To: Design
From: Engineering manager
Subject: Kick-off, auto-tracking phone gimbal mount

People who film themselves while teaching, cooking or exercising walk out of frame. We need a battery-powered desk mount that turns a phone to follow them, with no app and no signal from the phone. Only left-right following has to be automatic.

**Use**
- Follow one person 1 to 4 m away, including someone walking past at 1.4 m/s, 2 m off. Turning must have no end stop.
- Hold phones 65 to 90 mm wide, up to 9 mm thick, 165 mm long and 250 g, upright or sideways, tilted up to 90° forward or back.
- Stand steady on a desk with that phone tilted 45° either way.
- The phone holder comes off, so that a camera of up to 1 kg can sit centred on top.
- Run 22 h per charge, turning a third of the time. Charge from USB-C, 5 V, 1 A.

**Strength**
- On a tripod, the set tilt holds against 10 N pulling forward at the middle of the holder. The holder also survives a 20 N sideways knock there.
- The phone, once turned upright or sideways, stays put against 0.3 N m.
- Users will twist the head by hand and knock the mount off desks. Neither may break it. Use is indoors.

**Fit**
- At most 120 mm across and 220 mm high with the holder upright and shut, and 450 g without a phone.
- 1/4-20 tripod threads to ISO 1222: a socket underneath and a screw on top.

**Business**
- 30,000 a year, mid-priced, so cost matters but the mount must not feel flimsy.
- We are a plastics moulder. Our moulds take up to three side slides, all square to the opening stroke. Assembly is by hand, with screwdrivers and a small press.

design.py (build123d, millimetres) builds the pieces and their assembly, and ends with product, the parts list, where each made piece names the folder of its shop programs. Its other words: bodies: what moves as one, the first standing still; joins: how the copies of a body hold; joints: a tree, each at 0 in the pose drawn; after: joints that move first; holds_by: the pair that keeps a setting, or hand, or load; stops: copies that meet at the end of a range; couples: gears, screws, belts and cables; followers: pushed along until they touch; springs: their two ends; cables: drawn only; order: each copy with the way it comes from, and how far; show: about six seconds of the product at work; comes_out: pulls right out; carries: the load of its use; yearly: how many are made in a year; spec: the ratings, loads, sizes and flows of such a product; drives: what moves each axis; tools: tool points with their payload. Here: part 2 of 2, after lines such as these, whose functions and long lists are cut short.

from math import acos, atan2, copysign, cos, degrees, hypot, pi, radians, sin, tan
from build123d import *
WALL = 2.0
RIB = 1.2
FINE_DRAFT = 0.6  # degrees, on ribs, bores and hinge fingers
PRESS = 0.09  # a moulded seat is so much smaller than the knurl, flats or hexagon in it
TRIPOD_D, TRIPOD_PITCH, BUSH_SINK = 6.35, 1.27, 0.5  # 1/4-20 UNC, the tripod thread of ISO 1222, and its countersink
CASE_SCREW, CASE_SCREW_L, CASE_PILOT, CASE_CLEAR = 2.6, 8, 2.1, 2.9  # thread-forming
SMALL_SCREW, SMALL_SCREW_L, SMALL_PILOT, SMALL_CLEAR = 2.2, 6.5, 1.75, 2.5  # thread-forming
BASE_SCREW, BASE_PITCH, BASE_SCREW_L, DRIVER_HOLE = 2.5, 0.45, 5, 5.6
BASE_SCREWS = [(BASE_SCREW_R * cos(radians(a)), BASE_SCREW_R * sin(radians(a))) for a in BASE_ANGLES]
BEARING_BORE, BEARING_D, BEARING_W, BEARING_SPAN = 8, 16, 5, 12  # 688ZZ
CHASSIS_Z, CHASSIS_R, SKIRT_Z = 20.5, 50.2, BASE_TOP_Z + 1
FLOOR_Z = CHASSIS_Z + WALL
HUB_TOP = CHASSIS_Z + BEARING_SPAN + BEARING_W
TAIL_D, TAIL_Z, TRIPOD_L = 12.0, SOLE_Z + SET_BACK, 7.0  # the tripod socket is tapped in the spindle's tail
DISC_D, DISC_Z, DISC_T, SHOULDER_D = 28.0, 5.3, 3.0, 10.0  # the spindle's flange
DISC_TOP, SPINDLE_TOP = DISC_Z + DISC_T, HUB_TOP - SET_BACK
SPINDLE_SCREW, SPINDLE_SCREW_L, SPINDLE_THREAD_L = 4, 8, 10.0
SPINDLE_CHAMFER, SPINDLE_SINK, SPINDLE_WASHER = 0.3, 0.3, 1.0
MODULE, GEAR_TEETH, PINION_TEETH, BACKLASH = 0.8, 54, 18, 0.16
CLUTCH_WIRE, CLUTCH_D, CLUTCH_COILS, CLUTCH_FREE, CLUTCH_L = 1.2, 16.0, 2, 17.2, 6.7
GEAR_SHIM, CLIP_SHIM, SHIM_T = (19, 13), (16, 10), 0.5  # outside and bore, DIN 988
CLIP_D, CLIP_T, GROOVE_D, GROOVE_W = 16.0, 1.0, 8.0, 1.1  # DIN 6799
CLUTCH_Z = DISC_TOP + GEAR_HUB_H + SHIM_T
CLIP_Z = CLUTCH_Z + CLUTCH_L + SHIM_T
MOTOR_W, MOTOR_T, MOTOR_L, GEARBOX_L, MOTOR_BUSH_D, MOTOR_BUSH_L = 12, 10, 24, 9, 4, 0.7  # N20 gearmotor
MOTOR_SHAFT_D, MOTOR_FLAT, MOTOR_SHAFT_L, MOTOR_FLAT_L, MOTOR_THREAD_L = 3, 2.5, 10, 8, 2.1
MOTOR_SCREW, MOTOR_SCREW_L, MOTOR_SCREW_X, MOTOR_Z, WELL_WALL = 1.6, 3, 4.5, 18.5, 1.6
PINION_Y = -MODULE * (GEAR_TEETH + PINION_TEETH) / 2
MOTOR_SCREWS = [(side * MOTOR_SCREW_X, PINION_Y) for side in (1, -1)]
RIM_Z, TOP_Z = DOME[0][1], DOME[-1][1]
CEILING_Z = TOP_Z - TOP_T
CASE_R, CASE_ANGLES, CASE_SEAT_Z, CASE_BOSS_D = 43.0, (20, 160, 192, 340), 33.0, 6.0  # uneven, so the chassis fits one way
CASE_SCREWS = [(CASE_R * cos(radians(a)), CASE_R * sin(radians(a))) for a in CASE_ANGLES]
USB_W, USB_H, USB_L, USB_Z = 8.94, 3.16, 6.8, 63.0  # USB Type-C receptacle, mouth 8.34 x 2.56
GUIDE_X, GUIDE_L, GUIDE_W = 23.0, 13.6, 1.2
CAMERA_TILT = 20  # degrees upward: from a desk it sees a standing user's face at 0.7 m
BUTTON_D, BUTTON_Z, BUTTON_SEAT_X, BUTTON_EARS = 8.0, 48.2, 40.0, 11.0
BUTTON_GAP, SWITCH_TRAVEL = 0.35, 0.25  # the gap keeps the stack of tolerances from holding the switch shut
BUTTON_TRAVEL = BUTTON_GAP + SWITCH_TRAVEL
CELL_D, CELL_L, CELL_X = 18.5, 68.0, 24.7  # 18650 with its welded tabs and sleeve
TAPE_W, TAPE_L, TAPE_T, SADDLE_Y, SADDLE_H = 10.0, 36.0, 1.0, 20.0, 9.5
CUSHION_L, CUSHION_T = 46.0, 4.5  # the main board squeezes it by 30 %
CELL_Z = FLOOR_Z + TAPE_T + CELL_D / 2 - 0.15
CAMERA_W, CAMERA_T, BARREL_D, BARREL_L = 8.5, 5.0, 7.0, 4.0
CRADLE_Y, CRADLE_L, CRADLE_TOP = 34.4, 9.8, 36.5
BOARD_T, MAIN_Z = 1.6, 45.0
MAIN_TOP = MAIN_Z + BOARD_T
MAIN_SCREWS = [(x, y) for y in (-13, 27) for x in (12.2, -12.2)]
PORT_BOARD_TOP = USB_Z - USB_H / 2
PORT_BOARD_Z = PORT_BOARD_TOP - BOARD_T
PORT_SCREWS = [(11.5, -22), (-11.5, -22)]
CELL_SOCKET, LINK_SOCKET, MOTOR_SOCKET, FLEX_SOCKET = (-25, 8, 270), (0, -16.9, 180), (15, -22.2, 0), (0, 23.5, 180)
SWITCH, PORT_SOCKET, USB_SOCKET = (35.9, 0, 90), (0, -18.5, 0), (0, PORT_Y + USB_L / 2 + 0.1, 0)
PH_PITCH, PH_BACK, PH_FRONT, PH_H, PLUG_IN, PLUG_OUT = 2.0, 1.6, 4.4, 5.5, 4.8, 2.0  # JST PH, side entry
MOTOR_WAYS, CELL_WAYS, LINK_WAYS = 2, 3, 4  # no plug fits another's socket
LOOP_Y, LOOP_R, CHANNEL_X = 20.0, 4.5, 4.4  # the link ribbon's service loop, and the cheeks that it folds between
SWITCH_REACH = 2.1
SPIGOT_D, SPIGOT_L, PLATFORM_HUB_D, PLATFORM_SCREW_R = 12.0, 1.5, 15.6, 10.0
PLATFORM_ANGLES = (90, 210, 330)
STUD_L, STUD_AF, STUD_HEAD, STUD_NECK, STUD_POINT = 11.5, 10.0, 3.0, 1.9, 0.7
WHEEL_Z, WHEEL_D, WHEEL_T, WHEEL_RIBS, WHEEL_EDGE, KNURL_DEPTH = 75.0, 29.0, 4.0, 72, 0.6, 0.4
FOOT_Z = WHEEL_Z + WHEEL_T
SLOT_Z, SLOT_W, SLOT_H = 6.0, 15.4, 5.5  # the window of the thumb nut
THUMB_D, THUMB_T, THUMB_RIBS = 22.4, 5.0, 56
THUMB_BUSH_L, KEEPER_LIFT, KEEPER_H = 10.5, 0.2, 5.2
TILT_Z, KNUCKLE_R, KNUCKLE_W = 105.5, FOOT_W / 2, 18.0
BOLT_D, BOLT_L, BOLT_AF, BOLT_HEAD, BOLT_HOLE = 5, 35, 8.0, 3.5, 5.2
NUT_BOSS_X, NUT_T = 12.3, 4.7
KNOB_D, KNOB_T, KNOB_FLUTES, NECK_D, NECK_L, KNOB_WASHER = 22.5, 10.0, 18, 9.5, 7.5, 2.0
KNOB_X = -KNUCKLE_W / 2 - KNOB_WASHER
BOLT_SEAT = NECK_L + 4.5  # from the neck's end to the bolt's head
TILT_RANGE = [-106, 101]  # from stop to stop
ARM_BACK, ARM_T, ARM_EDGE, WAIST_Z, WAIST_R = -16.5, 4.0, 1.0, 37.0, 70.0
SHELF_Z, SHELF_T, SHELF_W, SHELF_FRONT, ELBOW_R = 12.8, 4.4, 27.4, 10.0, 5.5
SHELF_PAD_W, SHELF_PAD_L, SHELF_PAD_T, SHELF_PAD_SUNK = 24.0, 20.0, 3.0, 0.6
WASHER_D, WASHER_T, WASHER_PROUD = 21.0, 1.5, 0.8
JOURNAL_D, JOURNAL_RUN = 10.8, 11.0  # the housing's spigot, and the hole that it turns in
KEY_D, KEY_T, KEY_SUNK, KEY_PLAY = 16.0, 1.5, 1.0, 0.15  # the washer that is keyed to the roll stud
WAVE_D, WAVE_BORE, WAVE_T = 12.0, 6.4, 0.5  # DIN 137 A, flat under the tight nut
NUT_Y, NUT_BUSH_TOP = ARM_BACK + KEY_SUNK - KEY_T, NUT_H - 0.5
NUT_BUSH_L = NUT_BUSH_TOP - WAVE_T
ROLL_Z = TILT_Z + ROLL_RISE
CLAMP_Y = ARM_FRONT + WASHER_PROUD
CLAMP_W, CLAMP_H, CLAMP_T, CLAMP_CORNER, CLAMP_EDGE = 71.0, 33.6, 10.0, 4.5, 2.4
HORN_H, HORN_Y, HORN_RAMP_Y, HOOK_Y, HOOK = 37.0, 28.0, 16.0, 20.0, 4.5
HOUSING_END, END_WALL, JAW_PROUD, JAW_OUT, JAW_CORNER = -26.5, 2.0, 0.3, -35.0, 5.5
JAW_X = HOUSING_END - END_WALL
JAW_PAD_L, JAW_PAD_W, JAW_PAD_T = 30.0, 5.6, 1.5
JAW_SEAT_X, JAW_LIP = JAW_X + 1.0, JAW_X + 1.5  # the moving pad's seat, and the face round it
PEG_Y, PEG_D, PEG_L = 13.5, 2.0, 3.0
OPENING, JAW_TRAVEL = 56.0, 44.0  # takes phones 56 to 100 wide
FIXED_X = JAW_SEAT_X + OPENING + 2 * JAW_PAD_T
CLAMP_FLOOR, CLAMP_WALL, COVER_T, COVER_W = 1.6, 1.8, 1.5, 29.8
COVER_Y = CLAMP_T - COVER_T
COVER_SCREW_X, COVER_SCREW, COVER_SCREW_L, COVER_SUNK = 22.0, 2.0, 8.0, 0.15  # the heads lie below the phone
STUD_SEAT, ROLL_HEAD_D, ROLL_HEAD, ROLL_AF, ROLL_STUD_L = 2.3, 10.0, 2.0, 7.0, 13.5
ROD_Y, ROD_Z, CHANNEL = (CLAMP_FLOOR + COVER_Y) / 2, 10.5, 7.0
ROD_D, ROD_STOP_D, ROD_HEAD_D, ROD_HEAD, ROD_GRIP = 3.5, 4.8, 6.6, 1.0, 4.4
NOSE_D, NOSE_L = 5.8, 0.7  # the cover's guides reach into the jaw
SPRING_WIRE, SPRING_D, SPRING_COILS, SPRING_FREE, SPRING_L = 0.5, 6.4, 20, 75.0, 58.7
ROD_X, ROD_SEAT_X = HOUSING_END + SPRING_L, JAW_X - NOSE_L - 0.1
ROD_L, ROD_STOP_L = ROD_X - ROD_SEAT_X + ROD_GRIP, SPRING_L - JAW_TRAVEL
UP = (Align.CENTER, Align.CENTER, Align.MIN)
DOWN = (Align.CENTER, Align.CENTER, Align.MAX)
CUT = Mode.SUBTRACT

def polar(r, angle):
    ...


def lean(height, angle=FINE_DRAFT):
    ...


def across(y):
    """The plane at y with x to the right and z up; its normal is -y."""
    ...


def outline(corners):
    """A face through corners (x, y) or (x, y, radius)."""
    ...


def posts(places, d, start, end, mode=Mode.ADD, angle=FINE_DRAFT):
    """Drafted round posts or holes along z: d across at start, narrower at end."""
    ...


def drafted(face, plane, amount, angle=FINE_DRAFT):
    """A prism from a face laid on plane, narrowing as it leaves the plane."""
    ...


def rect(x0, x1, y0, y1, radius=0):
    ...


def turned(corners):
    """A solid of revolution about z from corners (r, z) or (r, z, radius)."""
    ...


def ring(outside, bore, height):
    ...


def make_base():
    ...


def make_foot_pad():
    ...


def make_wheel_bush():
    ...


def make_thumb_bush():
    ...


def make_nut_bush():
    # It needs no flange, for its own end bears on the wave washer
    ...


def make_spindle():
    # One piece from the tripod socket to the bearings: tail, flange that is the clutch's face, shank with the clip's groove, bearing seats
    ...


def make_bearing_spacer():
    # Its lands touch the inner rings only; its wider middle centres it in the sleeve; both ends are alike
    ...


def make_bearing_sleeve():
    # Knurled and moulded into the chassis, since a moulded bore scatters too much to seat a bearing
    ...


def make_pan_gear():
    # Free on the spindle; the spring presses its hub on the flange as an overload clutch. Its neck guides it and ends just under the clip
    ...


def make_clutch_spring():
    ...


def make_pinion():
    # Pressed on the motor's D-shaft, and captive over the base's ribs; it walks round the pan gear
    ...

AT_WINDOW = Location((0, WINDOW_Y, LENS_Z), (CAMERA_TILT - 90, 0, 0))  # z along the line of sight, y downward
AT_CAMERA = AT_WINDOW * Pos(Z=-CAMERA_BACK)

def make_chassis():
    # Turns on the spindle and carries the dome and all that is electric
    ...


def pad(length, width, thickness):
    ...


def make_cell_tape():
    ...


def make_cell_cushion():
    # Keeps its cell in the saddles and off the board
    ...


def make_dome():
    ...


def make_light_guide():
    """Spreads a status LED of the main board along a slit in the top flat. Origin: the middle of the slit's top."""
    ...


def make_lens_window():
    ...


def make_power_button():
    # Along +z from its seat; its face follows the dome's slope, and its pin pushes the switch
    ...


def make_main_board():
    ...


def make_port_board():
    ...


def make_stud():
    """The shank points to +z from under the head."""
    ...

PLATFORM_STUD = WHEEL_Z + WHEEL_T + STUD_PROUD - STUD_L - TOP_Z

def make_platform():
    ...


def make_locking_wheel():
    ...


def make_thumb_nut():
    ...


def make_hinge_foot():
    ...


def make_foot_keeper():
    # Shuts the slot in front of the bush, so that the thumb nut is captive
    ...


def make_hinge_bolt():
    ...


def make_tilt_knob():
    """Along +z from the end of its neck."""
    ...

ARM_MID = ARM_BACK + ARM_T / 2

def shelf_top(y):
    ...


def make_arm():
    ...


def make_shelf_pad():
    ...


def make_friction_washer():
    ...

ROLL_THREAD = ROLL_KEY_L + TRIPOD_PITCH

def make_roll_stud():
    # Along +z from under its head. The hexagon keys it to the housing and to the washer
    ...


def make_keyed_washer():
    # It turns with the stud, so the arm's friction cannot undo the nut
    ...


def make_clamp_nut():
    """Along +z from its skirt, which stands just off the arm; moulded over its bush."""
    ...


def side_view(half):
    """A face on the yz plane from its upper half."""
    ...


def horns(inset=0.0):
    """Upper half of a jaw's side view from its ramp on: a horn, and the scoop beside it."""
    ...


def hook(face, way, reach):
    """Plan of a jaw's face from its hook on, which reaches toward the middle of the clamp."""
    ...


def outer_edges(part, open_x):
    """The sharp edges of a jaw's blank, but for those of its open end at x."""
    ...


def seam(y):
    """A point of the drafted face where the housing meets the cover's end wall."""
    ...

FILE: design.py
def make_clamp_housing():
    x, inner, back = CLAMP_W / 2, ROD_Z + CHANNEL / 2, across(CLAMP_FLOOR)
    boss, r, spigot = STUD_SEAT + ROLL_HEAD, JOURNAL_D / 2, WASHER_PROUD + ARM_T - KEY_SUNK - 0.4
    with BuildPart() as room:  # for springs and rods
        extrude(Plane.YZ.offset(JAW_X).location * side_view([(CLAMP_FLOOR, inner, 1.2), (COVER_Y, inner + 0.1)]), FIXED_X - JAW_X)
        extrude(outline([(FIXED_X - lean(COVER_Y), 0), (x, 0), (FIXED_X, COVER_Y)]), CLAMP_H, both=True, mode=CUT)
        extrude(rect(JAW_X, FIXED_X, COVER_Y, CLAMP_T), COVER_W / 2 + 0.1, both=True)
        with Locations(*[(ROD_X + ROD_HEAD + 0.2, ROD_Y, z) for z in (ROD_Z, -ROD_Z)]):  # the rods' heads rest under the fixed jaw
            Cylinder(ROD_HEAD_D / 2 + 0.1, 2.5, rotation=(0, 90, 0), align=DOWN)
    with BuildPart() as part:
        extrude(Plane.YZ.location * side_view([(-1, CLAMP_H / 2 - 0.3), (CLAMP_T, CLAMP_H / 2, 12), *horns()]), x + 1, both=True)
        plan = outline([seam(0), (x - lean(HOOK_Y), 0, CLAMP_CORNER), (x, HOOK_Y + 1, 8), (FIXED_X - HOOK, HORN_Y + 3), seam(HORN_Y + 3)])
        extrude(plan, HORN_H, both=True, mode=Mode.INTERSECT)
        fillet(outer_edges(part.part, HOUSING_END), CLAMP_EDGE)
        extrude(outline([(JAW_X, CLAMP_T), (FIXED_X, CLAMP_T), *hook(FIXED_X, -1, HOOK), (JAW_X, HORN_Y + 3)]), HORN_H, both=True, mode=CUT)
        add(room.part, mode=CUT)
        # ribs, screw bosses, and the boss and spigot round the moulded-in roll stud
        for z in (ROD_Z - (CHANNEL + RIB) / 2, (CHANNEL + RIB) / 2 - ROD_Z):
            add(drafted(rect(HOUSING_END + 0.1, FIXED_X - HOOK - 2.5, z - RIB / 2, z + RIB / 2), back, CLAMP_FLOOR - boss))
        with Locations(Rot(-90, 0, 0)):
            screws = [(COVER_SCREW_X, 0), (-COVER_SCREW_X, 0)]
            posts([(0, 0)], ROLL_HEAD_D + 2 * CLAMP_WALL, CLAMP_FLOOR, boss)
            posts(screws, 4.4, CLAMP_FLOOR, COVER_Y)
            posts(screws, 0.8 * COVER_SCREW + 0.05, COVER_Y, CLAMP_FLOOR - 0.3, CUT)
            add(turned([(0, 0), (r, 0), (r - lean(spigot), 0.4 - spigot), (r - 0.4, -spigot), (0, -spigot)]))
        add(make_roll_stud().moved(Location((0, STUD_SEAT, 0), (90, 0, 0))), mode=CUT)
    return part.part


def make_clamp_cover():
    """The face that the phone lies on. It is of acetal, for it is the jaw's whole guide: the rods run in its end wall, and their heads in its troughs."""
    end, low, z, r = FIXED_X - 0.1, STUD_SEAT + ROLL_HEAD + 0.3, ROD_Z - ROD_HEAD_D / 2 - 0.1, ROD_HEAD_D / 2
    trough = [(COVER_Y + 0.5, z - RIB - 0.05), (low, z - RIB + 0.05), (low, z - 0.05), (COVER_Y, z, r - 0.1), (COVER_Y, ROD_Z + 1), (COVER_Y + 0.5, ROD_Z + 1)]
    rods = [Location((JAW_X, ROD_Y, side * ROD_Z), (0, -90, 0)) for side in (1, -1)]
    with BuildPart() as part:
        extrude(Plane.YZ.offset(JAW_X).location * side_view([(0, CLAMP_H / 2 - 0.2, CLAMP_EDGE), (CLAMP_T, CLAMP_H / 2 + 0.1)]), END_WALL + 1)
        extrude(outline([seam(0), (0, 0), (0, CLAMP_T), seam(CLAMP_T)]), CLAMP_H, both=True, mode=CUT)
        extrude(rect(JAW_X, end, COVER_Y, CLAMP_T), COVER_W / 2, both=True)
        for side in (1, -1):
            section = outline([(y, side * height, *rest) for y, height, *rest in trough])
            extrude(Plane.YZ.offset(HOUSING_END - 1).location * section, end - HOUSING_END + 1)
        with Locations(*rods):  # noses, rod holes, and the troughs' lead-in
            posts([(0, 0)], NOSE_D, 0, NOSE_L, angle=10)
            posts([(0, 0)], 2 * r + 1, JAW_X - end, JAW_X - end + 1.5, CUT, 20)
            with Locations((0, 0, NOSE_L)):
                Hole(ROD_D / 2 + 0.08, NOSE_L + END_WALL + 0.5)
        with Locations(*[Location((x, CLAMP_T, 0), (-90, 0, 0)) for x in (COVER_SCREW_X, -COVER_SCREW_X)]):
            CounterSinkHole(COVER_SCREW / 2 + 0.1, COVER_SCREW + COVER_SUNK, COVER_T, 90)
    return part.part


JAW_FACE = [(JAW_LIP, CLAMP_T + 0.2), *hook(JAW_LIP, 1, HOOK / 2)]
JAW_START, PAD_Y = JAW_LIP + HOOK, CLAMP_T + 0.4 + JAW_PAD_W / 2


def jaw_side(inset):
    return side_view([(-2, CLAMP_H / 2 + 0.2 - inset), (CLAMP_T, CLAMP_H / 2 + 0.4 - inset, 12), *horns(inset)])


def jaw_plan(inset, tip):
    return outline([(JAW_START, inset - JAW_PROUD - 0.05), (JAW_OUT + inset, inset - JAW_PROUD + 0.1, JAW_CORNER - inset),
                    (JAW_OUT + inset, HOOK_Y - 1 - inset / 2, 9 - inset), *tip])


def jaw_blank():
    """The outside that the jaw and its face share."""
    with BuildPart() as part:
        add(drafted(jaw_side(0), Plane.YZ.offset(JAW_START + 1), JAW_OUT - JAW_START - 2))
        extrude(jaw_plan(0, [(JAW_LIP + 2.5, HORN_Y + 3), (JAW_START, HORN_Y + 3)]), HORN_H, both=True, mode=Mode.INTERSECT)
        fillet(outer_edges(part.part, JAW_START), CLAMP_EDGE)
    return part.part


def on_jaw(x, y):
    """The two places in line with the rods, with z toward the phone."""
    return [Location((x, y, z), (0, 90, 0)) for z in (ROD_Z, -ROD_Z)]


def make_jaw():
    depth = JAW_X - JAW_OUT
    with BuildPart() as room:  # cored from the inner side, with ribs and with bosses for rods and pegs
        add(drafted(jaw_side(CLAMP_WALL), Plane.YZ.offset(JAW_START), JAW_OUT - JAW_START))
        extrude(jaw_plan(CLAMP_WALL, [(JAW_OUT + 5, HOOK_Y + 2.5), (JAW_START, HOOK_Y + 2.7)]), HORN_H, both=True, mode=Mode.INTERSECT)
        for z in (0, ROD_Z / 2, -ROD_Z / 2, ROD_Z, -ROD_Z):
            add(drafted(rect(-2, HORN_RAMP_Y + 3, z - RIB / 2, z + RIB / 2), Plane.YZ.offset(JAW_OUT), depth), mode=CUT)
        for y, d in ((ROD_Y, 7.6), (PEG_Y, PEG_D + 2.4)):
            with Locations(*on_jaw(JAW_OUT, y)):
                posts([(0, 0)], d, 0, depth, CUT)
    with BuildPart() as part:
        add(jaw_blank())
        split(bisect_by=Plane.YZ.offset(JAW_X), keep=Keep.BOTTOM)
        add(room.part, mode=CUT)
        with Locations(*on_jaw(JAW_X, ROD_Y)):
            posts([(0, 0)], NOSE_D + 0.3, 0, ROD_SEAT_X - JAW_X, CUT, 10)
        with Locations(*on_jaw(ROD_SEAT_X, ROD_Y)):
            CounterSinkHole((ROD_D - PRESS) / 2, ROD_D / 2 + 0.2, ROD_GRIP, 90)
        with Locations(*on_jaw(JAW_X, PEG_Y)):
            posts([(0, 0)], PEG_D + 0.1, 0, -PEG_L - 1, CUT)
    return part.part


def make_jaw_face():
    """Shuts the jaw toward the phone, and carries its hook and the whole seat of its pad."""
    with BuildPart() as part:
        add(jaw_blank())
        extrude(outline([(JAW_X, JAW_FACE[0][1]), *JAW_FACE, (JAW_X, HORN_Y + 3)]), HORN_H, both=True, mode=Mode.INTERSECT)
        extrude(rect(JAW_SEAT_X, JAW_START, CLAMP_T, PAD_Y + JAW_PAD_W / 2 + 0.2), JAW_PAD_L / 2 + 0.2, both=True, mode=CUT)
        with Locations(*on_jaw(JAW_X, PEG_Y)):
            add(turned([(0, 0), (PEG_D / 2, 0), (PEG_D / 2 - lean(PEG_L), 0.3 - PEG_L), (PEG_D / 2 - 0.3, -PEG_L), (0, -PEG_L)]))
    return part.part


def make_jaw_pad():
    return pad(JAW_PAD_L, JAW_PAD_W, JAW_PAD_T)


ROD_PROFILE = [(0, -ROD_HEAD), (ROD_HEAD_D / 2 - 0.3, -ROD_HEAD), (ROD_HEAD_D / 2, 0.3 - ROD_HEAD), (ROD_HEAD_D / 2, 0), (ROD_STOP_D / 2, 0),
               (ROD_STOP_D / 2, ROD_STOP_L - 0.3), (ROD_STOP_D / 2 - 0.2, ROD_STOP_L), (ROD_D / 2, ROD_STOP_L),
               (ROD_D / 2, ROD_L - 0.4), (ROD_D / 2 - 0.3, ROD_L), (0, ROD_L)]


def make_jaw_rod():
    # Along +z from under the head. Its shoulder guides the spring and stops the open jaw; its knurled tip is fast in the jaw
    with BuildPart() as part:
        with BuildSketch(Plane.XZ):
            Polygon(*ROD_PROFILE, align=None)
        revolve(axis=Axis.Z)
    return part.part


def make_jaw_spring():
    return ring(SPRING_D, SPRING_D - 2 * SPRING_WIRE, SPRING_L)


# ======== Bought parts
def pan_screw(d, length, head_d, head_h, point):
    with BuildPart() as part:
        tip = [(0.1 * d, -length), (d / 2, 0.8 * d - length)] if point else [(0.38 * d, -length), (d / 2, 0.12 * d - length)]
        add(turned([(0, -length), *tip, (d / 2, 0), (head_d / 2, 0), (head_d / 2, head_h, 0.5 * head_h), (0, head_h)]))
        with BuildSketch(Plane.XY.offset(head_h)):
            Rectangle(0.5 * head_d, 0.1 * head_d)
            Rectangle(0.1 * head_d, 0.5 * head_d)
        extrude(amount=-0.6 * head_h, mode=CUT)
    return part.part


def make_case_screw():
    return pan_screw(CASE_SCREW, CASE_SCREW_L, 4.9, 2.16, True)


def make_small_screw():
    return pan_screw(SMALL_SCREW, SMALL_SCREW_L, 4.2, 1.83, True)


def make_base_screw():
    return pan_screw(BASE_SCREW, BASE_SCREW_L, 5.0, 2.1, False)


def make_motor_screw():
    return pan_screw(MOTOR_SCREW, MOTOR_SCREW_L, 3.2, 1.3, False)


def make_clutch_clip():
    with BuildPart() as part:
        add(ring(CLIP_D, GROOVE_D, CLIP_T))
        extrude(rect(0, CLIP_D, -3.5, 3.5), CLIP_T, mode=CUT)
    return part.part


def make_spindle_screw():
    r = SPINDLE_SCREW / 2
    with BuildPart() as part:
        add(turned([(0, -SPINDLE_SCREW_L), (r - 0.45, -SPINDLE_SCREW_L), (r, 0.48 - SPINDLE_SCREW_L), (r, 0),
                    (3.8, 0), (3.8, 0.33), (2.8, 2.2, 2.2), (0, 2.2)]))
        with BuildSketch(Plane.XY.offset(2.2)):
            RegularPolygon(1.25, 6, major_radius=False)
        extrude(amount=-1.3, mode=CUT)
    return part.part


def make_cover_screw():
    r = COVER_SCREW / 2
    with BuildPart() as part:
        add(turned([(0, -COVER_SCREW_L), (0.3, -COVER_SCREW_L), (r, 1.4 - COVER_SCREW_L), (r, -r), (2 * r, 0), (0, 0)]))
        with BuildSketch():
            Rectangle(2, 0.4)
            Rectangle(0.4, 2)
        extrude(amount=-0.7, mode=CUT)
    return part.part


def make_hinge_nut():
    with BuildPart() as part:
        with BuildSketch():
            RegularPolygon(BOLT_AF / 2, 6, major_radius=False)
            Circle(BOLT_D / 2, mode=CUT)
        extrude(amount=NUT_T)
        add(turned([(0, 0), (4, 0), (4.7, 0.55), (4.7, NUT_T - 0.55), (4, NUT_T), (0, NUT_T)]), mode=Mode.INTERSECT)
    return part.part


def make_outer_ring():
    r, w = BEARING_D / 2, BEARING_W
    with BuildPart() as part:
        add(turned([(5.35, 0.3), (6.9, 0.3), (6.9, 0), (r, 0), (r, w), (6.9, w), (6.9, w - 0.3), (5.35, w - 0.3)]))
    return part.part


def make_motor():
    """N20 gearmotor, its face down on z = 0."""
    with BuildPart() as part:
        Cylinder(MOTOR_W / 2, MOTOR_L, align=UP)
        Box(MOTOR_W, MOTOR_T, MOTOR_L, align=UP, mode=Mode.INTERSECT)
        Box(MOTOR_W, MOTOR_T, GEARBOX_L, align=UP)
        Cylinder(MOTOR_BUSH_D / 2, MOTOR_BUSH_L, align=DOWN)
        with Locations((0, 0, 3)):
            Cylinder(MOTOR_SHAFT_D / 2 + 0.03, 5, align=DOWN, mode=CUT)
        with Locations((MOTOR_SCREW_X, 0), (-MOTOR_SCREW_X, 0)):
            Cylinder(MOTOR_SCREW / 2, MOTOR_THREAD_L, align=UP, mode=CUT)
    return part.part


def make_motor_shaft():
    with BuildPart() as part:
        with Locations((0, 0, -MOTOR_SHAFT_L)):
            Cylinder(MOTOR_SHAFT_D / 2, MOTOR_SHAFT_L + 2.9, align=UP)
        with Locations((0, -MOTOR_FLAT, -MOTOR_SHAFT_L)):
            Box(MOTOR_SHAFT_D, MOTOR_SHAFT_D, MOTOR_FLAT_L, align=UP, mode=CUT)
    return part.part


def make_cell():
    with BuildPart() as part:
        Cylinder(CELL_D / 2, CELL_L)
        fillet(part.edges().filter_by(GeomType.CIRCLE), 0.6)
    return part.part


def make_camera():
    """Looks along +z from its back."""
    with BuildPart() as part:
        Box(CAMERA_W, CAMERA_W, CAMERA_T, align=UP)
        Cylinder(BARREL_D / 2, CAMERA_T + BARREL_L, align=UP)
        with Locations((0, 0, CAMERA_T + BARREL_L)):
            Cone(1, 2.4, 0.7, align=DOWN, mode=CUT)
    return part.part


def make_usb_socket():
    """Like every socket here, it stands on z = 0 with its mouth toward -y."""
    with BuildPart() as part:
        with BuildSketch(across(-USB_L / 2)):
            with Locations((0, USB_H / 2)):
                RectangleRounded(USB_W, USB_H, 1.3)
        extrude(amount=-USB_L)
        with BuildSketch(across(-USB_L / 2)):
            with Locations((0, USB_H / 2)):
                RectangleRounded(8.34, 2.56, 1.1)
        extrude(amount=-6.2, mode=CUT)
        with Locations((0, 0.6, USB_H / 2)):
            Box(6.7, 5.2, 0.7)
    return part.part


def plug(ways, grip=PRESS / 4):
    """The plug's housing with its key rib, where it sits in its socket."""
    half, floor = ways * PH_PITCH / 2 + 0.9 + grip, across(PLUG_IN - PH_FRONT)
    with BuildPart() as part:
        extrude(floor.location * rect(-half, half, 0.6, PH_H - 0.6), PLUG_IN + PLUG_OUT)
        extrude(floor.location * rect(-1.2, 1.2, PH_H - 0.6, PH_H), PLUG_IN + PLUG_OUT)
    return part.part


def socket(ways):
    half = ways * PH_PITCH / 2 + 1.95
    with BuildPart() as part:
        extrude(rect(-half, half, -PH_FRONT, PH_BACK), PH_H)
        add(plug(ways, grip=0), mode=CUT)
    return part.part


def make_flex_socket():
    with BuildPart() as part:
        extrude(rect(-7.6, 7.6, -4.4, 1.2), 2.0)
        extrude(Pos(Z=0.65) * rect(-6.3, 6.3, -4.4, -1), 0.5, mode=CUT)
    return part.part


def make_switch_plunger():
    with BuildPart() as part:
        with Locations((0, 1 - SWITCH_REACH, BUTTON_Z - MAIN_TOP)):
            Box(2, 2, 1.2)
    return part.part


def make_switch():
    with BuildPart() as part:
        extrude(rect(-2.25, 2.25, -1.2, 1.35), 3.3)
        with Locations((0, 1 - SWITCH_REACH + SWITCH_TRAVEL, BUTTON_Z - MAIN_TOP)):
            Box(2.1, 2, 1.3, mode=CUT)
    return part.part


# ======== Places
FLIP, TO_FRONT, TO_BACK, TO_LEFT, TO_RIGHT = Rot(180, 0, 0), Rot(-90, 0, 0), Rot(90, 0, 0), Rot(0, -90, 0), Rot(0, 90, 0)
AT_TILT, AT_CLAMP, AT_NUT = Pos(0, 0, TILT_Z), Pos(0, CLAMP_Y, ROLL_Z), Pos(0, NUT_Y, ROLL_Z) * TO_BACK
AT_KNOB, AT_MOTOR = Pos(KNOB_X, 0, TILT_Z) * TO_LEFT, Pos(0, PINION_Y, MOTOR_Z)
BEARING_Z = (CHASSIS_Z, CHASSIS_Z + BEARING_SPAN)
SHELF_PAD_Y = SHELF_FRONT - 0.3 - SHELF_PAD_L / 2


def on_main(at):
    return Pos(at[0], at[1], MAIN_TOP) * Rot(Z=at[2])


AT_USB = Pos(*USB_SOCKET[:2], PORT_BOARD_TOP)
AT_LINK = [on_main(LINK_SOCKET), Pos(*PORT_SOCKET[:2], PORT_BOARD_Z) * FLIP]

if __name__ == "__main__":
    case_screw, small_screw, base_screw = make_case_screw(), make_small_screw(), make_base_screw()
    motor_screw, cover_screw = make_motor_screw(), make_cover_screw()
    inner_ring, outer_ring, cell, tape, guide = ring(10.6, BEARING_BORE, BEARING_W), make_outer_ring(), make_cell(), make_cell_tape(), make_light_guide()
    rod, spring, jaw_pad, cushion = make_jaw_rod(), make_jaw_spring(), make_jaw_pad(), make_cell_cushion()
    link_socket, link_plug = socket(LINK_WAYS), plug(LINK_WAYS)
    assembly = Compound(children=[
        Pos() * make_base(),  # Base-1
        Pos() * make_foot_pad(),  # Foot pad-1
        *[Pos(x, y, DISC_Z - WALL) * FLIP * base_screw for x, y in BASE_SCREWS],  # Base screw
        Pos() * make_spindle(),  # Spindle-1
        Pos(Z=HUB_TOP + SPINDLE_WASHER) * make_spindle_screw(),  # Spindle screw-1
        Pos(Z=HUB_TOP) * ring(12, 4.3, SPINDLE_WASHER),  # Spindle washer-1
        Pos(Z=DISC_TOP) * Rot(Z=90) * make_pan_gear(),  # Pan gear-1
        Pos(Z=CLUTCH_Z - SHIM_T) * ring(*GEAR_SHIM, SHIM_T),  # Gear shim-1
        Pos(Z=CLIP_Z - SHIM_T) * ring(*CLIP_SHIM, SHIM_T),  # Clip shim-1
        Pos(Z=CLUTCH_Z) * make_clutch_spring(),  # Clutch spring-1
        Pos(Z=CLIP_Z) * make_clutch_clip(),  # Clutch clip-1
        *[Pos(Z=z) * inner_ring for z in BEARING_Z],  # Bearing inner ring
        *[Pos(Z=z) * outer_ring for z in BEARING_Z],  # Bearing outer ring
        Pos(Z=CHASSIS_Z + BEARING_W) * make_bearing_spacer(),  # Bearing spacer-1
        Pos(Z=CHASSIS_Z) * make_bearing_sleeve(),  # Bearing sleeve-1
        Pos() * make_chassis(),  # Chassis-1
        AT_MOTOR * make_motor(),  # Motor-1
        AT_MOTOR * make_motor_shaft(),  # Motor shaft-1
        AT_MOTOR * Pos(Z=-MOTOR_SHAFT_L) * make_pinion(),  # Pinion-1
        *[Pos(x, y, MOTOR_Z - WELL_WALL) * FLIP * motor_screw for x, y in MOTOR_SCREWS],  # Motor screw
        *[Pos(x, y, MAIN_TOP) * case_screw for x, y in MAIN_SCREWS],  # Case screw
        *[Pos(x, y, CASE_SEAT_Z - WALL) * FLIP * case_screw for x, y in CASE_SCREWS],  # Case screw
        *[Pos(x, 0, FLOOR_Z) * tape for x in (CELL_X, -CELL_X)],  # Cell tape
        *[Pos(x, 0, CELL_Z) * TO_FRONT * cell for x in (CELL_X, -CELL_X)],  # Cell
        *[Pos(x, 0, MAIN_Z - CUSHION_T) * cushion for x in (CELL_X, -CELL_X)],  # Cell cushion
        AT_CAMERA * make_camera(),  # Camera-1
        Pos(Z=MAIN_Z) * make_main_board(),  # Main board-1
        on_main(CELL_SOCKET) * socket(CELL_WAYS),  # Lead socket-1
        on_main(CELL_SOCKET) * plug(CELL_WAYS),  # Lead plug-1
        *[at * link_socket for at in AT_LINK],  # Link socket
        *[at * link_plug for at in AT_LINK],  # Link plug
        on_main(MOTOR_SOCKET) * socket(MOTOR_WAYS),  # Motor socket-1
        on_main(MOTOR_SOCKET) * plug(MOTOR_WAYS),  # Motor plug-1
        on_main(FLEX_SOCKET) * make_flex_socket(),  # Flex socket-1
        on_main(SWITCH) * make_switch(),  # Power switch-1
        on_main(SWITCH) * make_switch_plunger(),  # Switch plunger-1
        Pos() * make_dome(),  # Dome-1
        *[Pos(x, 0, TOP_Z) * guide for x in (GUIDE_X, -GUIDE_X)],  # Light guide
        AT_WINDOW * make_lens_window(),  # Lens window-1
        Pos(BUTTON_SEAT_X, 0, BUTTON_Z) * Rot(Z=-90) * TO_FRONT * make_power_button(),  # Power button-1
        Pos(Z=PORT_BOARD_Z) * make_port_board(),  # Port board-1
        AT_USB * make_usb_socket(),  # USB socket-1
        *[Pos(x, y, PORT_BOARD_Z) * FLIP * small_screw for x, y in PORT_SCREWS],  # Small screw
        *[Pos(*polar(PLATFORM_SCREW_R, a), CEILING_Z) * FLIP * case_screw for a in PLATFORM_ANGLES],  # Case screw
        Pos(Z=TOP_Z) * make_platform(),  # Platform-1
        Pos(Z=TOP_Z + PLATFORM_STUD) * make_stud(),  # Stud-1
        Pos(Z=WHEEL_Z) * make_locking_wheel(),  # Locking wheel-1
        Pos(Z=WHEEL_Z + WHEEL_T) * FLIP * make_wheel_bush(),  # Wheel bush-1
        Pos(Z=FOOT_Z) * make_hinge_foot(),  # Hinge foot-1
        Pos(Z=FOOT_Z + SLOT_Z) * make_thumb_nut(),  # Thumb nut-1
        Pos(Z=FOOT_Z + SLOT_Z + THUMB_T - THUMB_BUSH_L) * make_thumb_bush(),  # Thumb bush-1
        Pos(Z=FOOT_Z + KEEPER_LIFT) * make_foot_keeper(),  # Foot keeper-1
        AT_KNOB * make_tilt_knob(),  # Tilt knob-1
        AT_KNOB * Pos(Z=BOLT_SEAT) * make_hinge_bolt(),  # Hinge bolt-1
        AT_KNOB * Pos(Z=-KNOB_WASHER) * ring(10, 5.3, KNOB_WASHER),  # Knob washer-1
        AT_TILT * Pos(X=NUT_BOSS_X - NUT_T) * TO_RIGHT * Rot(Z=90) * make_hinge_nut(),  # Hinge nut-1
        AT_TILT * make_arm(),  # Arm-1
        AT_TILT * Pos(0, SHELF_PAD_Y, shelf_top(SHELF_PAD_Y) - SHELF_PAD_SUNK) * Rot(X=-FINE_DRAFT) * make_shelf_pad(),  # Shelf pad-1
        AT_CLAMP * TO_BACK * make_friction_washer(),  # Friction washer-1
        AT_NUT * Pos(Z=-KEY_T) * make_keyed_washer(),  # Keyed washer-1
        AT_NUT * ring(WAVE_D, WAVE_BORE, WAVE_T),  # Wave washer-1
        AT_NUT * make_clamp_nut(),  # Clamp nut-1
        AT_NUT * Pos(Z=NUT_BUSH_TOP) * FLIP * make_nut_bush(),  # Nut bush-1
        AT_CLAMP * make_clamp_housing(),  # Clamp housing-1
        AT_CLAMP * Pos(Y=STUD_SEAT) * TO_BACK * make_roll_stud(),  # Roll stud-1
        AT_CLAMP * make_clamp_cover(),  # Clamp cover-1
        *[AT_CLAMP * Pos(x, CLAMP_T - COVER_SUNK) * TO_FRONT * cover_screw for x in (COVER_SCREW_X, -COVER_SCREW_X)],  # Cover screw
        AT_CLAMP * make_jaw(),  # Jaw-1
        AT_CLAMP * make_jaw_face(),  # Jaw face-1
        *[AT_CLAMP * Pos(ROD_X, ROD_Y, z) * TO_LEFT * rod for z in (ROD_Z, -ROD_Z)],  # Jaw rod
        *[AT_CLAMP * Pos(ROD_X, ROD_Y, z) * TO_LEFT * spring for z in (ROD_Z, -ROD_Z)],  # Jaw spring
        AT_CLAMP * Pos(FIXED_X, PAD_Y) * TO_LEFT * jaw_pad,  # Jaw pad-1
        AT_CLAMP * Pos(JAW_SEAT_X, PAD_Y) * TO_RIGHT * jaw_pad,  # Jaw pad-2
    ])


# ======== The product
def copies(name, *numbers):
    return [f"{name}-{n}" for n in numbers]


def made(name, material, finish, **more):
    return {name: {"folder": name.lower().replace(" ", "_"), "material": material, "finish": finish, **more}}


def bought(name, what, finish, **more):
    return {name: {"bought": what, "finish": finish, **more}}


def thread(male, d, pitch, z0, z1, x=0, y=0):
    return {"male": male, "d": d, "pitch": pitch, "from": [x, y, z0], "to": [x, y, z1]}

def put(names, way=None, travel=40):
    return {"put": names if isinstance(names, list) else [names], **({"from": way, "travel": travel} if way else {})}


def wire(colour, d, *points):
    return {"d": d, "finish": f"{colour} plastic", "through": [["head", list(at), list(way)] for at, way in points]}


def plug_end(place, across_it):
    """Where a core leaves the plug of a socket."""
    return tuple((place * Pos(across_it, -PH_FRONT - PLUG_OUT, PH_H / 2)).position)


def cores(*colours):
    """Each core's place across its plug, from pin 1 on, and its colour."""
    return [((k - (len(colours) - 1) / 2) * PH_PITCH, colour) for k, colour in enumerate(colours)]


WHITE, WHITE_RUBBER = "#f4f4f4 plastic", "#ececec plastic"
ABOVE, BELOW, FRONT, BEHIND, LEFT, RIGHT = [0, 0, 1], [0, 0, -1], [0, 1, 0], [0, -1, 0], [-1, 0, 0], [1, 0, 0]
SIGHT, CAMERA_UP = [0, *polar(1, CAMERA_TILT)], [0, *polar(1, CAMERA_TILT + 90)]
MOTOR_NAME = "N20 geared DC motor, steel gearbox 150:1, at 3.7 V 0.12 A 27 mN m 28 rpm"
SWITCH_NAME = "side-push tact switch 12 V 50 mA, 3.5 N, 0.25 mm travel, with return spring"
CELL_NAME = "18650 Li-ion battery 3.7 V 2000 mAh, half of a matched, welded 1S2P pack with one protection circuit and an NTC thermistor on each cell"
PH_Z, LOOP_Z = MAIN_TOP + PH_H / 2, MAIN_TOP + PH_H
LOOSEN, KNOB_OFF, NUT_OFF = 90, 1980, 1550  # degrees that free a friction joint, and that take knob and nut off their threads

product = {
    "name": "Auto-tracking phone gimbal mount",
    "yearly": 30000,
    "pieces": {
        **made("Base", "ABS", WHITE),
        **made("Foot pad", "rubber EPDM", "#d8d8d8 plastic"),
        **made("Spindle", "free-cutting steel 11SMnPb30", "blackened steel",
               threads=[thread(False, TRIPOD_D, TRIPOD_PITCH, TAIL_Z, TAIL_Z + TRIPOD_L),
                        thread(False, SPINDLE_SCREW, 0.7, SPINDLE_TOP, SPINDLE_TOP - SPINDLE_THREAD_L),
                        *[thread(False, BASE_SCREW, BASE_PITCH, DISC_Z, DISC_TOP, x, y) for x, y in BASE_SCREWS]]),
        **made("Bearing spacer", "free-cutting steel 11SMnPb30", "blackened steel"),
        **made("Bearing sleeve", "aluminium 6061-T6", "aluminium"),
        **made("Pan gear", "acetal (POM)", "#efe9d8 plastic"),
        **made("Clutch spring", "spring steel", "steel"),
        **made("Pinion", "PA6", "#e6dcc0 plastic"),
        **made("Chassis", "ABS", WHITE),
        **made("Cell tape", "foam", "dark grey plastic"),
        **made("Cell cushion", "foam", "dark grey plastic"),
        **made("Main board", "FR4", "green plastic"),
        **made("Port board", "FR4", "green plastic"),
        **made("Dome", "ABS", WHITE),
        **made("Light guide", "PC", "#5aa0dc plastic"),
        **made("Lens window", "PC", "clear"),
        **made("Power button", "ABS", WHITE),
        **made("Platform", "ABS", WHITE),
        **made("Stud", "cold-heading steel C10C", "nickel", threads=[thread(True, TRIPOD_D, TRIPOD_PITCH, STUD_NECK, STUD_L)]),
        **made("Locking wheel", "ABS", WHITE),
        **made("Wheel bush", "brass C360", "brass", threads=[thread(False, TRIPOD_D, TRIPOD_PITCH, 0, WHEEL_T)]),
        **made("Thumb bush", "brass C360", "brass", threads=[thread(False, TRIPOD_D, TRIPOD_PITCH, 0, THUMB_BUSH_L)]),
        **made("Nut bush", "brass C360", "brass", threads=[thread(False, TRIPOD_D, TRIPOD_PITCH, 0, NUT_BUSH_L)]),
        **made("Hinge foot", "PC-ABS", WHITE),
        **made("Foot keeper", "PC-ABS", WHITE),
        **made("Thumb nut", "ABS", WHITE),
        **made("Tilt knob", "ABS", WHITE),
        **made("Arm", "PC-ABS", WHITE),
        **made("Shelf pad", "rubber EPDM", WHITE_RUBBER),
        **made("Friction washer", "acetal (POM)", WHITE),
        **made("Roll stud", "cold-heading steel C10C", "nickel", threads=[thread(True, TRIPOD_D, TRIPOD_PITCH, ROLL_THREAD, ROLL_STUD_L)]),
        **made("Keyed washer", "steel DC01", "zinc steel"),
        **made("Clamp nut", "ABS", WHITE),
        **made("Clamp housing", "PC-ABS", WHITE),
        **made("Clamp cover", "acetal (POM)", WHITE),
        **made("Jaw", "PC-ABS", WHITE),
        **made("Jaw face", "PC-ABS", WHITE),
        **made("Jaw rod", "cold-heading steel C10C", "zinc steel"),
        **made("Jaw spring", "spring steel", "steel"),
        **made("Jaw pad", "rubber EPDM", WHITE_RUBBER),
        # Base, spindle and motor screws are ordered with a locking patch
        "Base screw": {"bought": f"ISO7045 M{BASE_SCREW}x{BASE_SCREW_L}"},
        "Motor screw": {"bought": f"ISO7045 M{MOTOR_SCREW}x{MOTOR_SCREW_L}"},
        "Spindle screw": {"bought": f"ISO7380 M{SPINDLE_SCREW}x{SPINDLE_SCREW_L}"},
        **bought("Spindle washer", "large washer ISO 7093, 4.3 x 12 x 1", "zinc steel", material="steel", grams=0.8),
        **bought("Gear shim", "shim washer DIN 988, 13 x 19 x 0.5", "steel", material="steel", grams=0.6),
        **bought("Clip shim", "shim washer DIN 988, 10 x 16 x 0.5", "steel", material="steel", grams=0.5),
        "Clutch clip": {"bought": "DIN6799 8"},
        "Wave washer": {"bought": "DIN137 M6"},
        "Bearing inner ring": {"bought": "BEARING 688"},
        "Bearing outer ring": {"bought": "BEARING 688"},
        "Case screw": {"bought": f"TAPPING {CASE_SCREW}x{CASE_SCREW_L}"},
        "Small screw": {"bought": f"TAPPING {SMALL_SCREW}x{SMALL_SCREW_L}"},
        "Hinge bolt": {"bought": f"ISO4017 M{BOLT_D}x{BOLT_L}"},
        "Hinge nut": {"bought": f"ISO4032 M{BOLT_D}"},
        **bought("Knob washer", "nylon spacer washer 5.3 x 10 x 2", WHITE, material="PA6", grams=0.13),
        **bought("Cover screw", "countersunk thread-forming screw 2 x 8, cross recess", "nickel", material="steel", grams=0.2,
                 threads=[thread(True, COVER_SCREW, -0.9, -1, -COVER_SCREW_L)]),
        **bought("Motor", MOTOR_NAME, "zinc steel", grams=9.3,
                 threads=[thread(False, MOTOR_SCREW, 0.35, 0, MOTOR_THREAD_L, side * MOTOR_SCREW_X) for side in (1, -1)]),
        **bought("Motor shaft", MOTOR_NAME, "steel", grams=0.7),
        **bought("Cell", CELL_NAME, "#2f6fc0 plastic", grams=44),
        **bought("Camera", "OV2640 camera module 2.8 V 0.14 W, 105 degree lens, on a 24-way flex", "black plastic", grams=1),
        **bought("USB socket", "USB Type-C receptacle 6-pin 5 V 3 A, black nickel shell", "blackened steel", grams=0.8),
        **bought("Lead socket", "JST PH 3-way surface-mount side-entry header 2 A", "#f2eedf plastic", grams=0.4),
        **bought("Lead plug", "JST PH 3-way keyed plug 2 A", "#f2eedf plastic", grams=0.15),
        **bought("Link socket", "JST PH 4-way surface-mount side-entry header 2 A", "#f2eedf plastic", grams=0.5),
        **bought("Link plug", "JST PH 4-way keyed plug 2 A", "#f2eedf plastic", grams=0.2),
        **bought("Motor socket", "JST PH 2-way surface-mount side-entry header 2 A", "#f2eedf plastic", grams=0.3),
        **bought("Motor plug", "JST PH 2-way keyed plug 2 A", "#f2eedf plastic", grams=0.1),
        **bought("Flex socket", "FPC connector 24-way 0.5 mm", "#d9cfb4 plastic", grams=0.3),
        **bought("Power switch", SWITCH_NAME, "steel", grams=0.1),
        **bought("Switch plunger", SWITCH_NAME, "black plastic", grams=0.01),
    },
    "bodies": {
        "base": ["Base-1"],
        "gear": ["Pan gear-1", "Gear shim-1"],
        # Locking wheel and thumb nut turn on the stud when the bracket is fitted or taken off; here they stand locked
        "head": ["Chassis-1", "Bearing sleeve-1", "Dome-1", "Motor-1", "Camera-1", "Main board-1", "Port board-1", "Motor socket-1", "Motor plug-1",
                 "Flex socket-1", "Power switch-1", "USB socket-1", "Lens window-1", "Platform-1", "Stud-1", "Locking wheel-1", "Wheel bush-1",
                 "Hinge foot-1", "Thumb nut-1", "Thumb bush-1", "Foot keeper-1", "Knob washer-1", "Hinge nut-1", *copies("Bearing outer ring", 1, 2),
                 *copies("Cell", 1, 2), *copies("Cell tape", 1, 2), *copies("Cell cushion", 1, 2), *copies("Light guide", 1, 2),
                 "Lead socket-1", "Lead plug-1", *copies("Link socket", 1, 2), *copies("Link plug", 1, 2),
                 *copies("Case screw", *range(1, 12)), *copies("Small screw", 1, 2), *copies("Motor screw", 1, 2)],
        "pinion": ["Pinion-1", "Motor shaft-1"],
        "button": ["Power button-1"],
        "plunger": ["Switch plunger-1"],
        "knob": ["Tilt knob-1", "Hinge bolt-1"],
        "arm": ["Arm-1", "Shelf pad-1", "Friction washer-1"],
        "clamp": ["Clamp housing-1", "Clamp cover-1", "Roll stud-1", "Keyed washer-1", "Wave washer-1", "Jaw pad-1", *copies("Cover screw", 1, 2),
                  *copies("Jaw spring", 1, 2)],
        "nut": ["Clamp nut-1", "Nut bush-1"],
        "jaw": ["Jaw-1", "Jaw face-1", "Jaw pad-2", *copies("Jaw rod", 1, 2)],
    },
    "joins": [
        ["Platform-1", "Stud-1", "overmould"], ["Locking wheel-1", "Wheel bush-1", "overmould"],
        ["Thumb nut-1", "Thumb bush-1", "overmould"], ["Tilt knob-1", "Hinge bolt-1", "overmould"], ["Clamp nut-1", "Nut bush-1", "overmould"],
        ["Chassis-1", "Bearing sleeve-1", "overmould"], ["Clamp housing-1", "Roll stud-1", "overmould"],
        ["Bearing outer ring-1", "Bearing sleeve-1", "press"],
        ["Pinion-1", "Motor shaft-1", "press"], ["Hinge nut-1", "Hinge foot-1", "press"], *[[r, "Jaw-1", "press"] for r in copies("Jaw rod", 1, 2)],
        ["Camera-1", "Chassis-1", "glue"], ["Lens window-1", "Dome-1", "glue"], *[[g, "Dome-1", "glue"] for g in copies("Light guide", 1, 2)],
        ["Foot keeper-1", "Hinge foot-1", "glue"], ["Jaw face-1", "Jaw-1", "glue"],
        *[[s, "Main board-1", "solder"] for s in ("Lead socket-1", "Link socket-1", "Motor socket-1", "Flex socket-1", "Power switch-1")],
        ["Link socket-2", "Port board-1", "solder"], ["USB socket-1", "Port board-1", "solder"],
        # Pads, tapes and cushions are self-adhesive
        ["Foot pad-1", "Base-1", "glue"], ["Shelf pad-1", "Arm-1", "glue"], ["Jaw pad-1", "Clamp housing-1", "glue"], ["Jaw pad-2", "Jaw face-1", "glue"],
        *[[f"Cell tape-{n}", other, "glue"] for n in (1, 2) for other in ("Chassis-1", f"Cell-{n}")],
        *[[c, "Main board-1", "glue"] for c in copies("Cell cushion", 1, 2)],
        # Plugs hold by their makers' friction locks and pull out by hand
        *[[f"{kind} plug-{n}", f"{kind} socket-{n}", "press"] for kind, n in (("Lead", 1), ("Motor", 1), ("Link", 1), ("Link", 2))],
    ],
    "joints": [
        {"name": "clutch", "type": "hinge", "on": "base", "moves": "gear", "at": [0, 0, DISC_TOP], "axis": ABOVE, "holds_by": ["Pan gear-1", "Spindle-1"]},
        {"name": "pan", "type": "hinge", "on": "gear", "moves": "head", "at": [0, 0, CHASSIS_Z + (BEARING_SPAN + BEARING_W) / 2], "axis": ABOVE},
        {"name": "motor", "type": "hinge", "on": "head", "moves": "pinion", "at": [0, PINION_Y, MOTOR_Z], "axis": ABOVE},
        {"name": "tilt", "type": "hinge", "on": "head", "moves": "arm", "at": [0, 0, TILT_Z], "axis": RIGHT, "range": TILT_RANGE, "after": {"knob": LOOSEN},
         "holds_by": ["Hinge foot-1", "Arm-1"]},  # the tight knob bends the fingers together; they are drawn straight, with their play
        {"name": "knob", "type": "screw", "on": "head", "moves": "knob", "at": [NUT_BOSS_X, 0, TILT_Z], "axis": LEFT, "pitch": 0.8,
         "range": [0, KNOB_OFF], "comes_out": True},
        {"name": "roll", "type": "hinge", "on": "arm", "moves": "clamp", "at": [0, ARM_MID, ROLL_Z], "axis": FRONT, "after": {"nut": LOOSEN},
         "holds_by": ["Friction washer-1", "Clamp housing-1"]},
        {"name": "nut", "type": "screw", "on": "clamp", "moves": "nut", "at": [0, NUT_Y, ROLL_Z], "axis": BEHIND, "pitch": TRIPOD_PITCH,
         "range": [0, NUT_OFF], "comes_out": True},
        {"name": "jaw", "type": "slide", "on": "clamp", "moves": "jaw", "at": [HOUSING_END, CLAMP_Y + ROD_Y, ROLL_Z], "axis": LEFT, "range": [0, JAW_TRAVEL]},
        {"name": "button", "type": "slide", "on": "head", "moves": "button", "at": [BUTTON_SEAT_X, 0, BUTTON_Z], "axis": LEFT, "range": [0, BUTTON_TRAVEL]},
        {"name": "plunger", "type": "slide", "on": "head", "moves": "plunger", "at": [SWITCH[0], 0, BUTTON_Z], "axis": LEFT, "range": [0, SWITCH_TRAVEL]},
    ],
    "stops": [
        {"joint": "tilt", "at": TILT_RANGE[0], "between": ["Arm-1", "Hinge foot-1"]},
        {"joint": "tilt", "at": TILT_RANGE[1], "between": ["Arm-1", "Thumb nut-1"]},
        {"joint": "jaw", "at": 0, "between": ["Jaw-1", "Clamp cover-1"]},
        {"joint": "jaw", "at": JAW_TRAVEL, "between": ["Jaw rod-1", "Clamp cover-1"]},
        {"joint": "button", "at": 0, "between": ["Power button-1", "Dome-1"]},
        {"joint": "button", "at": BUTTON_TRAVEL, "between": ["Power button-1", "Switch plunger-1"]},
    ],
    "followers": [{"joint": "plunger", "between": ["Switch plunger-1", "Power button-1"], "toward": -1}],
    "couples": [{"follows": "motor", "drive": "pan", "ratio": GEAR_TEETH / PINION_TEETH, "between": ["Pinion-1", "Pan gear-1"]}],
    # 27 mN m at 28 rpm through 3:1 at 90 % is 0.07 N m at 56 degrees a second. The peak is just under the clutch's slip.
    # Damping grease between the bearing spacer and its sleeve keeps the head from coasting through the gears' play
    "drives": [{"joint": "pan", "by": ["Motor-1", "Motor shaft-1"], "rated": 0.06, "peak": 0.1, "speed": 56, "brake": False}],
    "tools": [{"on": "Clamp cover-1", "at": [0, 0, ROLL_Z], "payload_kg": 1.0}],
    "springs": [{"copy": "Clutch spring-1", "from": ["gear", [0, 0, CLUTCH_Z]], "to": ["base", [0, 0, CLUTCH_Z + CLUTCH_L]]},
                *[{"copy": f"Jaw spring-{n}", "from": ["clamp", [HOUSING_END, CLAMP_Y + ROD_Y, ROLL_Z + z]],
                   "to": ["jaw", [ROD_X, CLAMP_Y + ROD_Y, ROLL_Z + z]]} for n, z in ((1, ROD_Z), (2, -ROD_Z))]],
    # Rails
    #   VBUS  5 V 1 A from the USB-C socket, through the port board's fuse and the four-core link (plus, charging, full, minus)
    #         to the TP4056 charger, 0.75 A, whose heat spreads in the main board's planes. Either cell's thermistor stops it.
    #   VBAT  3.7 V, 0.6 A at most, from one protected pack of two cells on one three-core lead (plus, minus, thermistors).
    #   VSUP  VBUS through a diode while plugged in, else VBAT behind its fuse: the charger sees the cells alone, and ends its charge.
    #   VSYS  VSUP behind a toggle latch. The power button is the stop: a press flips the latch, whatever the program does, and cuts every rail below.
    #         It feeds the pan motor's DRV8837 bridge, 0.12 A rated and 0.28 A stalled, on a two-core lead. The motor has no brake or encoder.
    #   +3V3  0.15 A, 0.35 A at most, from a step-down converter to the ESP32-S3 vision module (radio off) and the two status LEDs;
    #         of it +2V8 and +1V2, 0.045 A, to the camera through its flex.
    # Everything electric turns with the dome, so no cable crosses a joint.
    "cables": [
        # The pack's lead, and the cores that join its two cells
        *[wire(colour, 1.1, ((-CELL_X - CELL_D / 2, CELL_SOCKET[1] - d, CELL_Z), LEFT), ((-CELL_X - 14.5, CELL_SOCKET[1] - d, (CELL_Z + PH_Z) / 2), ABOVE),
               (plug_end(on_main(CELL_SOCKET), d), RIGHT)) for d, colour in cores("red", "black", "white")],
        *[wire(colour, 1.1, *[((side * (CELL_X - polar(CELL_D / 2, 30)[0]), d - SADDLE_Y, CELL_Z + CELL_D / 4), LEFT) for side in (1, -1)])
          for d, colour in cores("red", "black", "white")],
        *[wire(colour, 1.0, ((3 * d, PINION_Y, MOTOR_Z + MOTOR_L), ABOVE), ((MOTOR_SOCKET[0] - 6, PINION_Y - 7 - d, PH_Z - d), RIGHT),
               (plug_end(on_main(MOTOR_SOCKET), d), FRONT)) for d, colour in cores("red", "black")],
        # The link is a flat ribbon, 80 long: it is plugged with the dome held over the chassis, and can fold only between its cheeks
        *[wire(colour, 1.1, (plug_end(AT_LINK[0], d), FRONT), ((-d, -2, LOOP_Z), FRONT), ((-d, LOOP_Y, LOOP_Z), FRONT),
               ((-d, LOOP_Y + LOOP_R, LOOP_Z + LOOP_R), ABOVE), ((-d, LOOP_Y, LOOP_Z + 2 * LOOP_R), BEHIND), (plug_end(AT_LINK[1], -d), BEHIND))
          for d, colour in cores("red", "yellow", "green", "black")],
        # The camera's flex is flat, 12.5 wide, and arches in the open over the board's front edge
        wire("#c87d1e", 0.3, ((AT_CAMERA * Pos(0, -CAMERA_W / 2, 0.5)).position, CAMERA_UP), ((0, CRADLE_Y + 2.5, MAIN_TOP + 1), ABOVE),
             ((0, CRADLE_Y, MAIN_TOP + 3.5), BEHIND), ((0, FLEX_SOCKET[1] + 4.4, MAIN_TOP + 0.9), BEHIND)),
    ],
    "order": [
        {"group": "dome", "steps": [
            put("Dome-1"), {"group": "platform", "steps": [put("Stud-1"), put("Platform-1", ABOVE)]}, put("@platform", ABOVE),
            put(copies("Case screw", 9, 10, 11), BELOW, 70),
            {"put": ["Power button-1"], "path": [[-12, 0, 0], [0, 0, -50]]}, put(copies("Light guide", 1, 2), BELOW, 70), put("Lens window-1", SIGHT, 15),
            {"group": "port board", "steps": [put("Port board-1"), put("USB socket-1", ABOVE), put("Link socket-2", BELOW), put("Link plug-2", FRONT)]},
            {"put": ["@port board"], "path": [[0, 3, 0], [0, 0, -60]]}, put(copies("Small screw", 1, 2), BELOW, 60)]},
        put("@dome"),
        {"group": "chassis", "steps": [
            put("Bearing sleeve-1"), put("Chassis-1", BELOW), put(["Bearing inner ring-1", "Bearing outer ring-1"], BELOW),
            put(["Motor-1", "Motor shaft-1"], ABOVE), put(copies("Motor screw", 1, 2), BELOW), put("Pinion-1", BELOW),
            {"group": "spindle", "steps": [put("Spindle-1"), put("Pan gear-1", ABOVE), put("Gear shim-1", ABOVE), put("Clutch spring-1", ABOVE),
                                           put("Clip shim-1", ABOVE), put("Clutch clip-1", LEFT)]},
            put("@spindle", BELOW), put("Bearing spacer-1", ABOVE), put(["Bearing inner ring-2", "Bearing outer ring-2"], ABOVE),
            put("Spindle washer-1", ABOVE), put("Spindle screw-1", ABOVE),
            put(copies("Cell tape", 1, 2), ABOVE), put(copies("Cell", 1, 2), ABOVE),
            {"group": "main board", "steps": [
                put("Main board-1"), put(["Lead socket-1", "Link socket-1", "Motor socket-1", "Flex socket-1"], ABOVE),
                put(["Power switch-1", "Switch plunger-1"], ABOVE), put(copies("Cell cushion", 1, 2), BELOW)]},
            put("@main board", ABOVE), put(copies("Case screw", 1, 2, 3, 4), ABOVE),
            put("Camera-1", ABOVE),  # its flex is plugged first, while the camera is still free
            put("Motor plug-1", BEHIND), put("Lead plug-1", LEFT), {"put": ["Link plug-1"], "path": [[0, 5.5, 0], [0, 0, 20]]}]},
        put("@chassis", BELOW, 60), put(copies("Case screw", 5, 6, 7, 8), BELOW),
        put("Base-1", BELOW), put(copies("Base screw", 1, 2, 3), BELOW), put("Foot pad-1", BELOW),
        {"group": "wheel", "steps": [put("Wheel bush-1"), put("Locking wheel-1", ABOVE)]}, put("@wheel", ABOVE),
        {"group": "bracket", "steps": [
            put("Hinge foot-1"), {"group": "thumb", "steps": [put("Thumb bush-1"), put("Thumb nut-1", BELOW)]}, put("@thumb", FRONT),
            put("Foot keeper-1", FRONT), put("Hinge nut-1", RIGHT),
            {"group": "arm", "steps": [
                put("Arm-1"), put("Shelf pad-1", ABOVE, 10), put("Friction washer-1", FRONT),
                {"group": "clamp", "steps": [
                    put("Roll stud-1"), put("Clamp housing-1", FRONT), put("Jaw pad-1", LEFT, 70),
                    {"group": "slide", "steps": [
                        put("Clamp cover-1"), put(copies("Jaw spring", 1, 2), RIGHT, 70), put(copies("Jaw rod", 1, 2), RIGHT, 70),
                        {"group": "jaw", "steps": [put("Jaw-1"), put("Jaw face-1", RIGHT), put("Jaw pad-2", RIGHT)]}, put("@jaw", LEFT)]},
                    put("@slide", LEFT, 70), put(copies("Cover screw", 1, 2), FRONT)]},
                put("@clamp", FRONT), put("Keyed washer-1", BEHIND), put("Wave washer-1", BEHIND),
                {"group": "nut", "steps": [put("Nut bush-1"), put("Clamp nut-1", BEHIND)]}, put("@nut", BEHIND)]},
            put("@arm", ABOVE), put("Knob washer-1", LEFT),
            {"group": "knob", "steps": [put("Hinge bolt-1"), put("Tilt knob-1", LEFT)]}, put("@knob", LEFT)]},
        put("@bracket", ABOVE),
    ],
    "show": [
        {"move": {"jaw": 30, "nut": LOOSEN, "knob": LOOSEN}, "seconds": 0.7}, {"move": {"roll": 90, "tilt": 15, "jaw": 19}, "seconds": 1.2},
        {"move": {"nut": 0, "knob": 0, "button": BUTTON_TRAVEL}, "seconds": 0.4}, {"move": {"button": 0}, "light": True, "seconds": 0.2},
        {"move": {"pan": 120}, "seconds": 2.9, "steady": True}, {"move": {"pan": 80}, "seconds": 1.0, "steady": True},
    ],
    # The rated 1 kg is a centred load on the top screw; the clamp carries a large phone.
    "carries": [{"on": ["Locking wheel-1"], "newtons": 10}, {"on": ["Clamp housing-1"], "newtons": 2.5}],
    "spec": {
        "size": [114, 114, 196],
        "grams": 398,
        "loads": [{"on": "Clamp housing-1", "newtons": 10, "way": FRONT, "at": [0, CLAMP_Y, ROLL_Z]},  # 0.7 N m on the locked tilt hinge
                  {"on": "Clamp housing-1", "newtons": 20, "way": RIGHT, "at": [0, CLAMP_Y, ROLL_Z]},  # a knock while it is fast on a tripod
                  {"joint": "roll", "newton_metres": 0.3}],
        # Module 0.1 A, camera 0.045 A and lamps 0.01 A at 3.3 V, converted at 90 %, take 0.57 W; latch and bridge 0.02 W;
        # the motor, 0.23 W under a phone, runs a third of the time. Panning without a rest, 14.8 Wh last 18 h.
        "volts": 3.7, "watts": 0.67, "run_hours": 22,
        "mates": [["Spindle-1", "1/4-20"], ["Stud-1", "1/4-20"], ["Thumb bush-1", "1/4-20"], ["Nut bush-1", "1/4-20"]],
    },
}
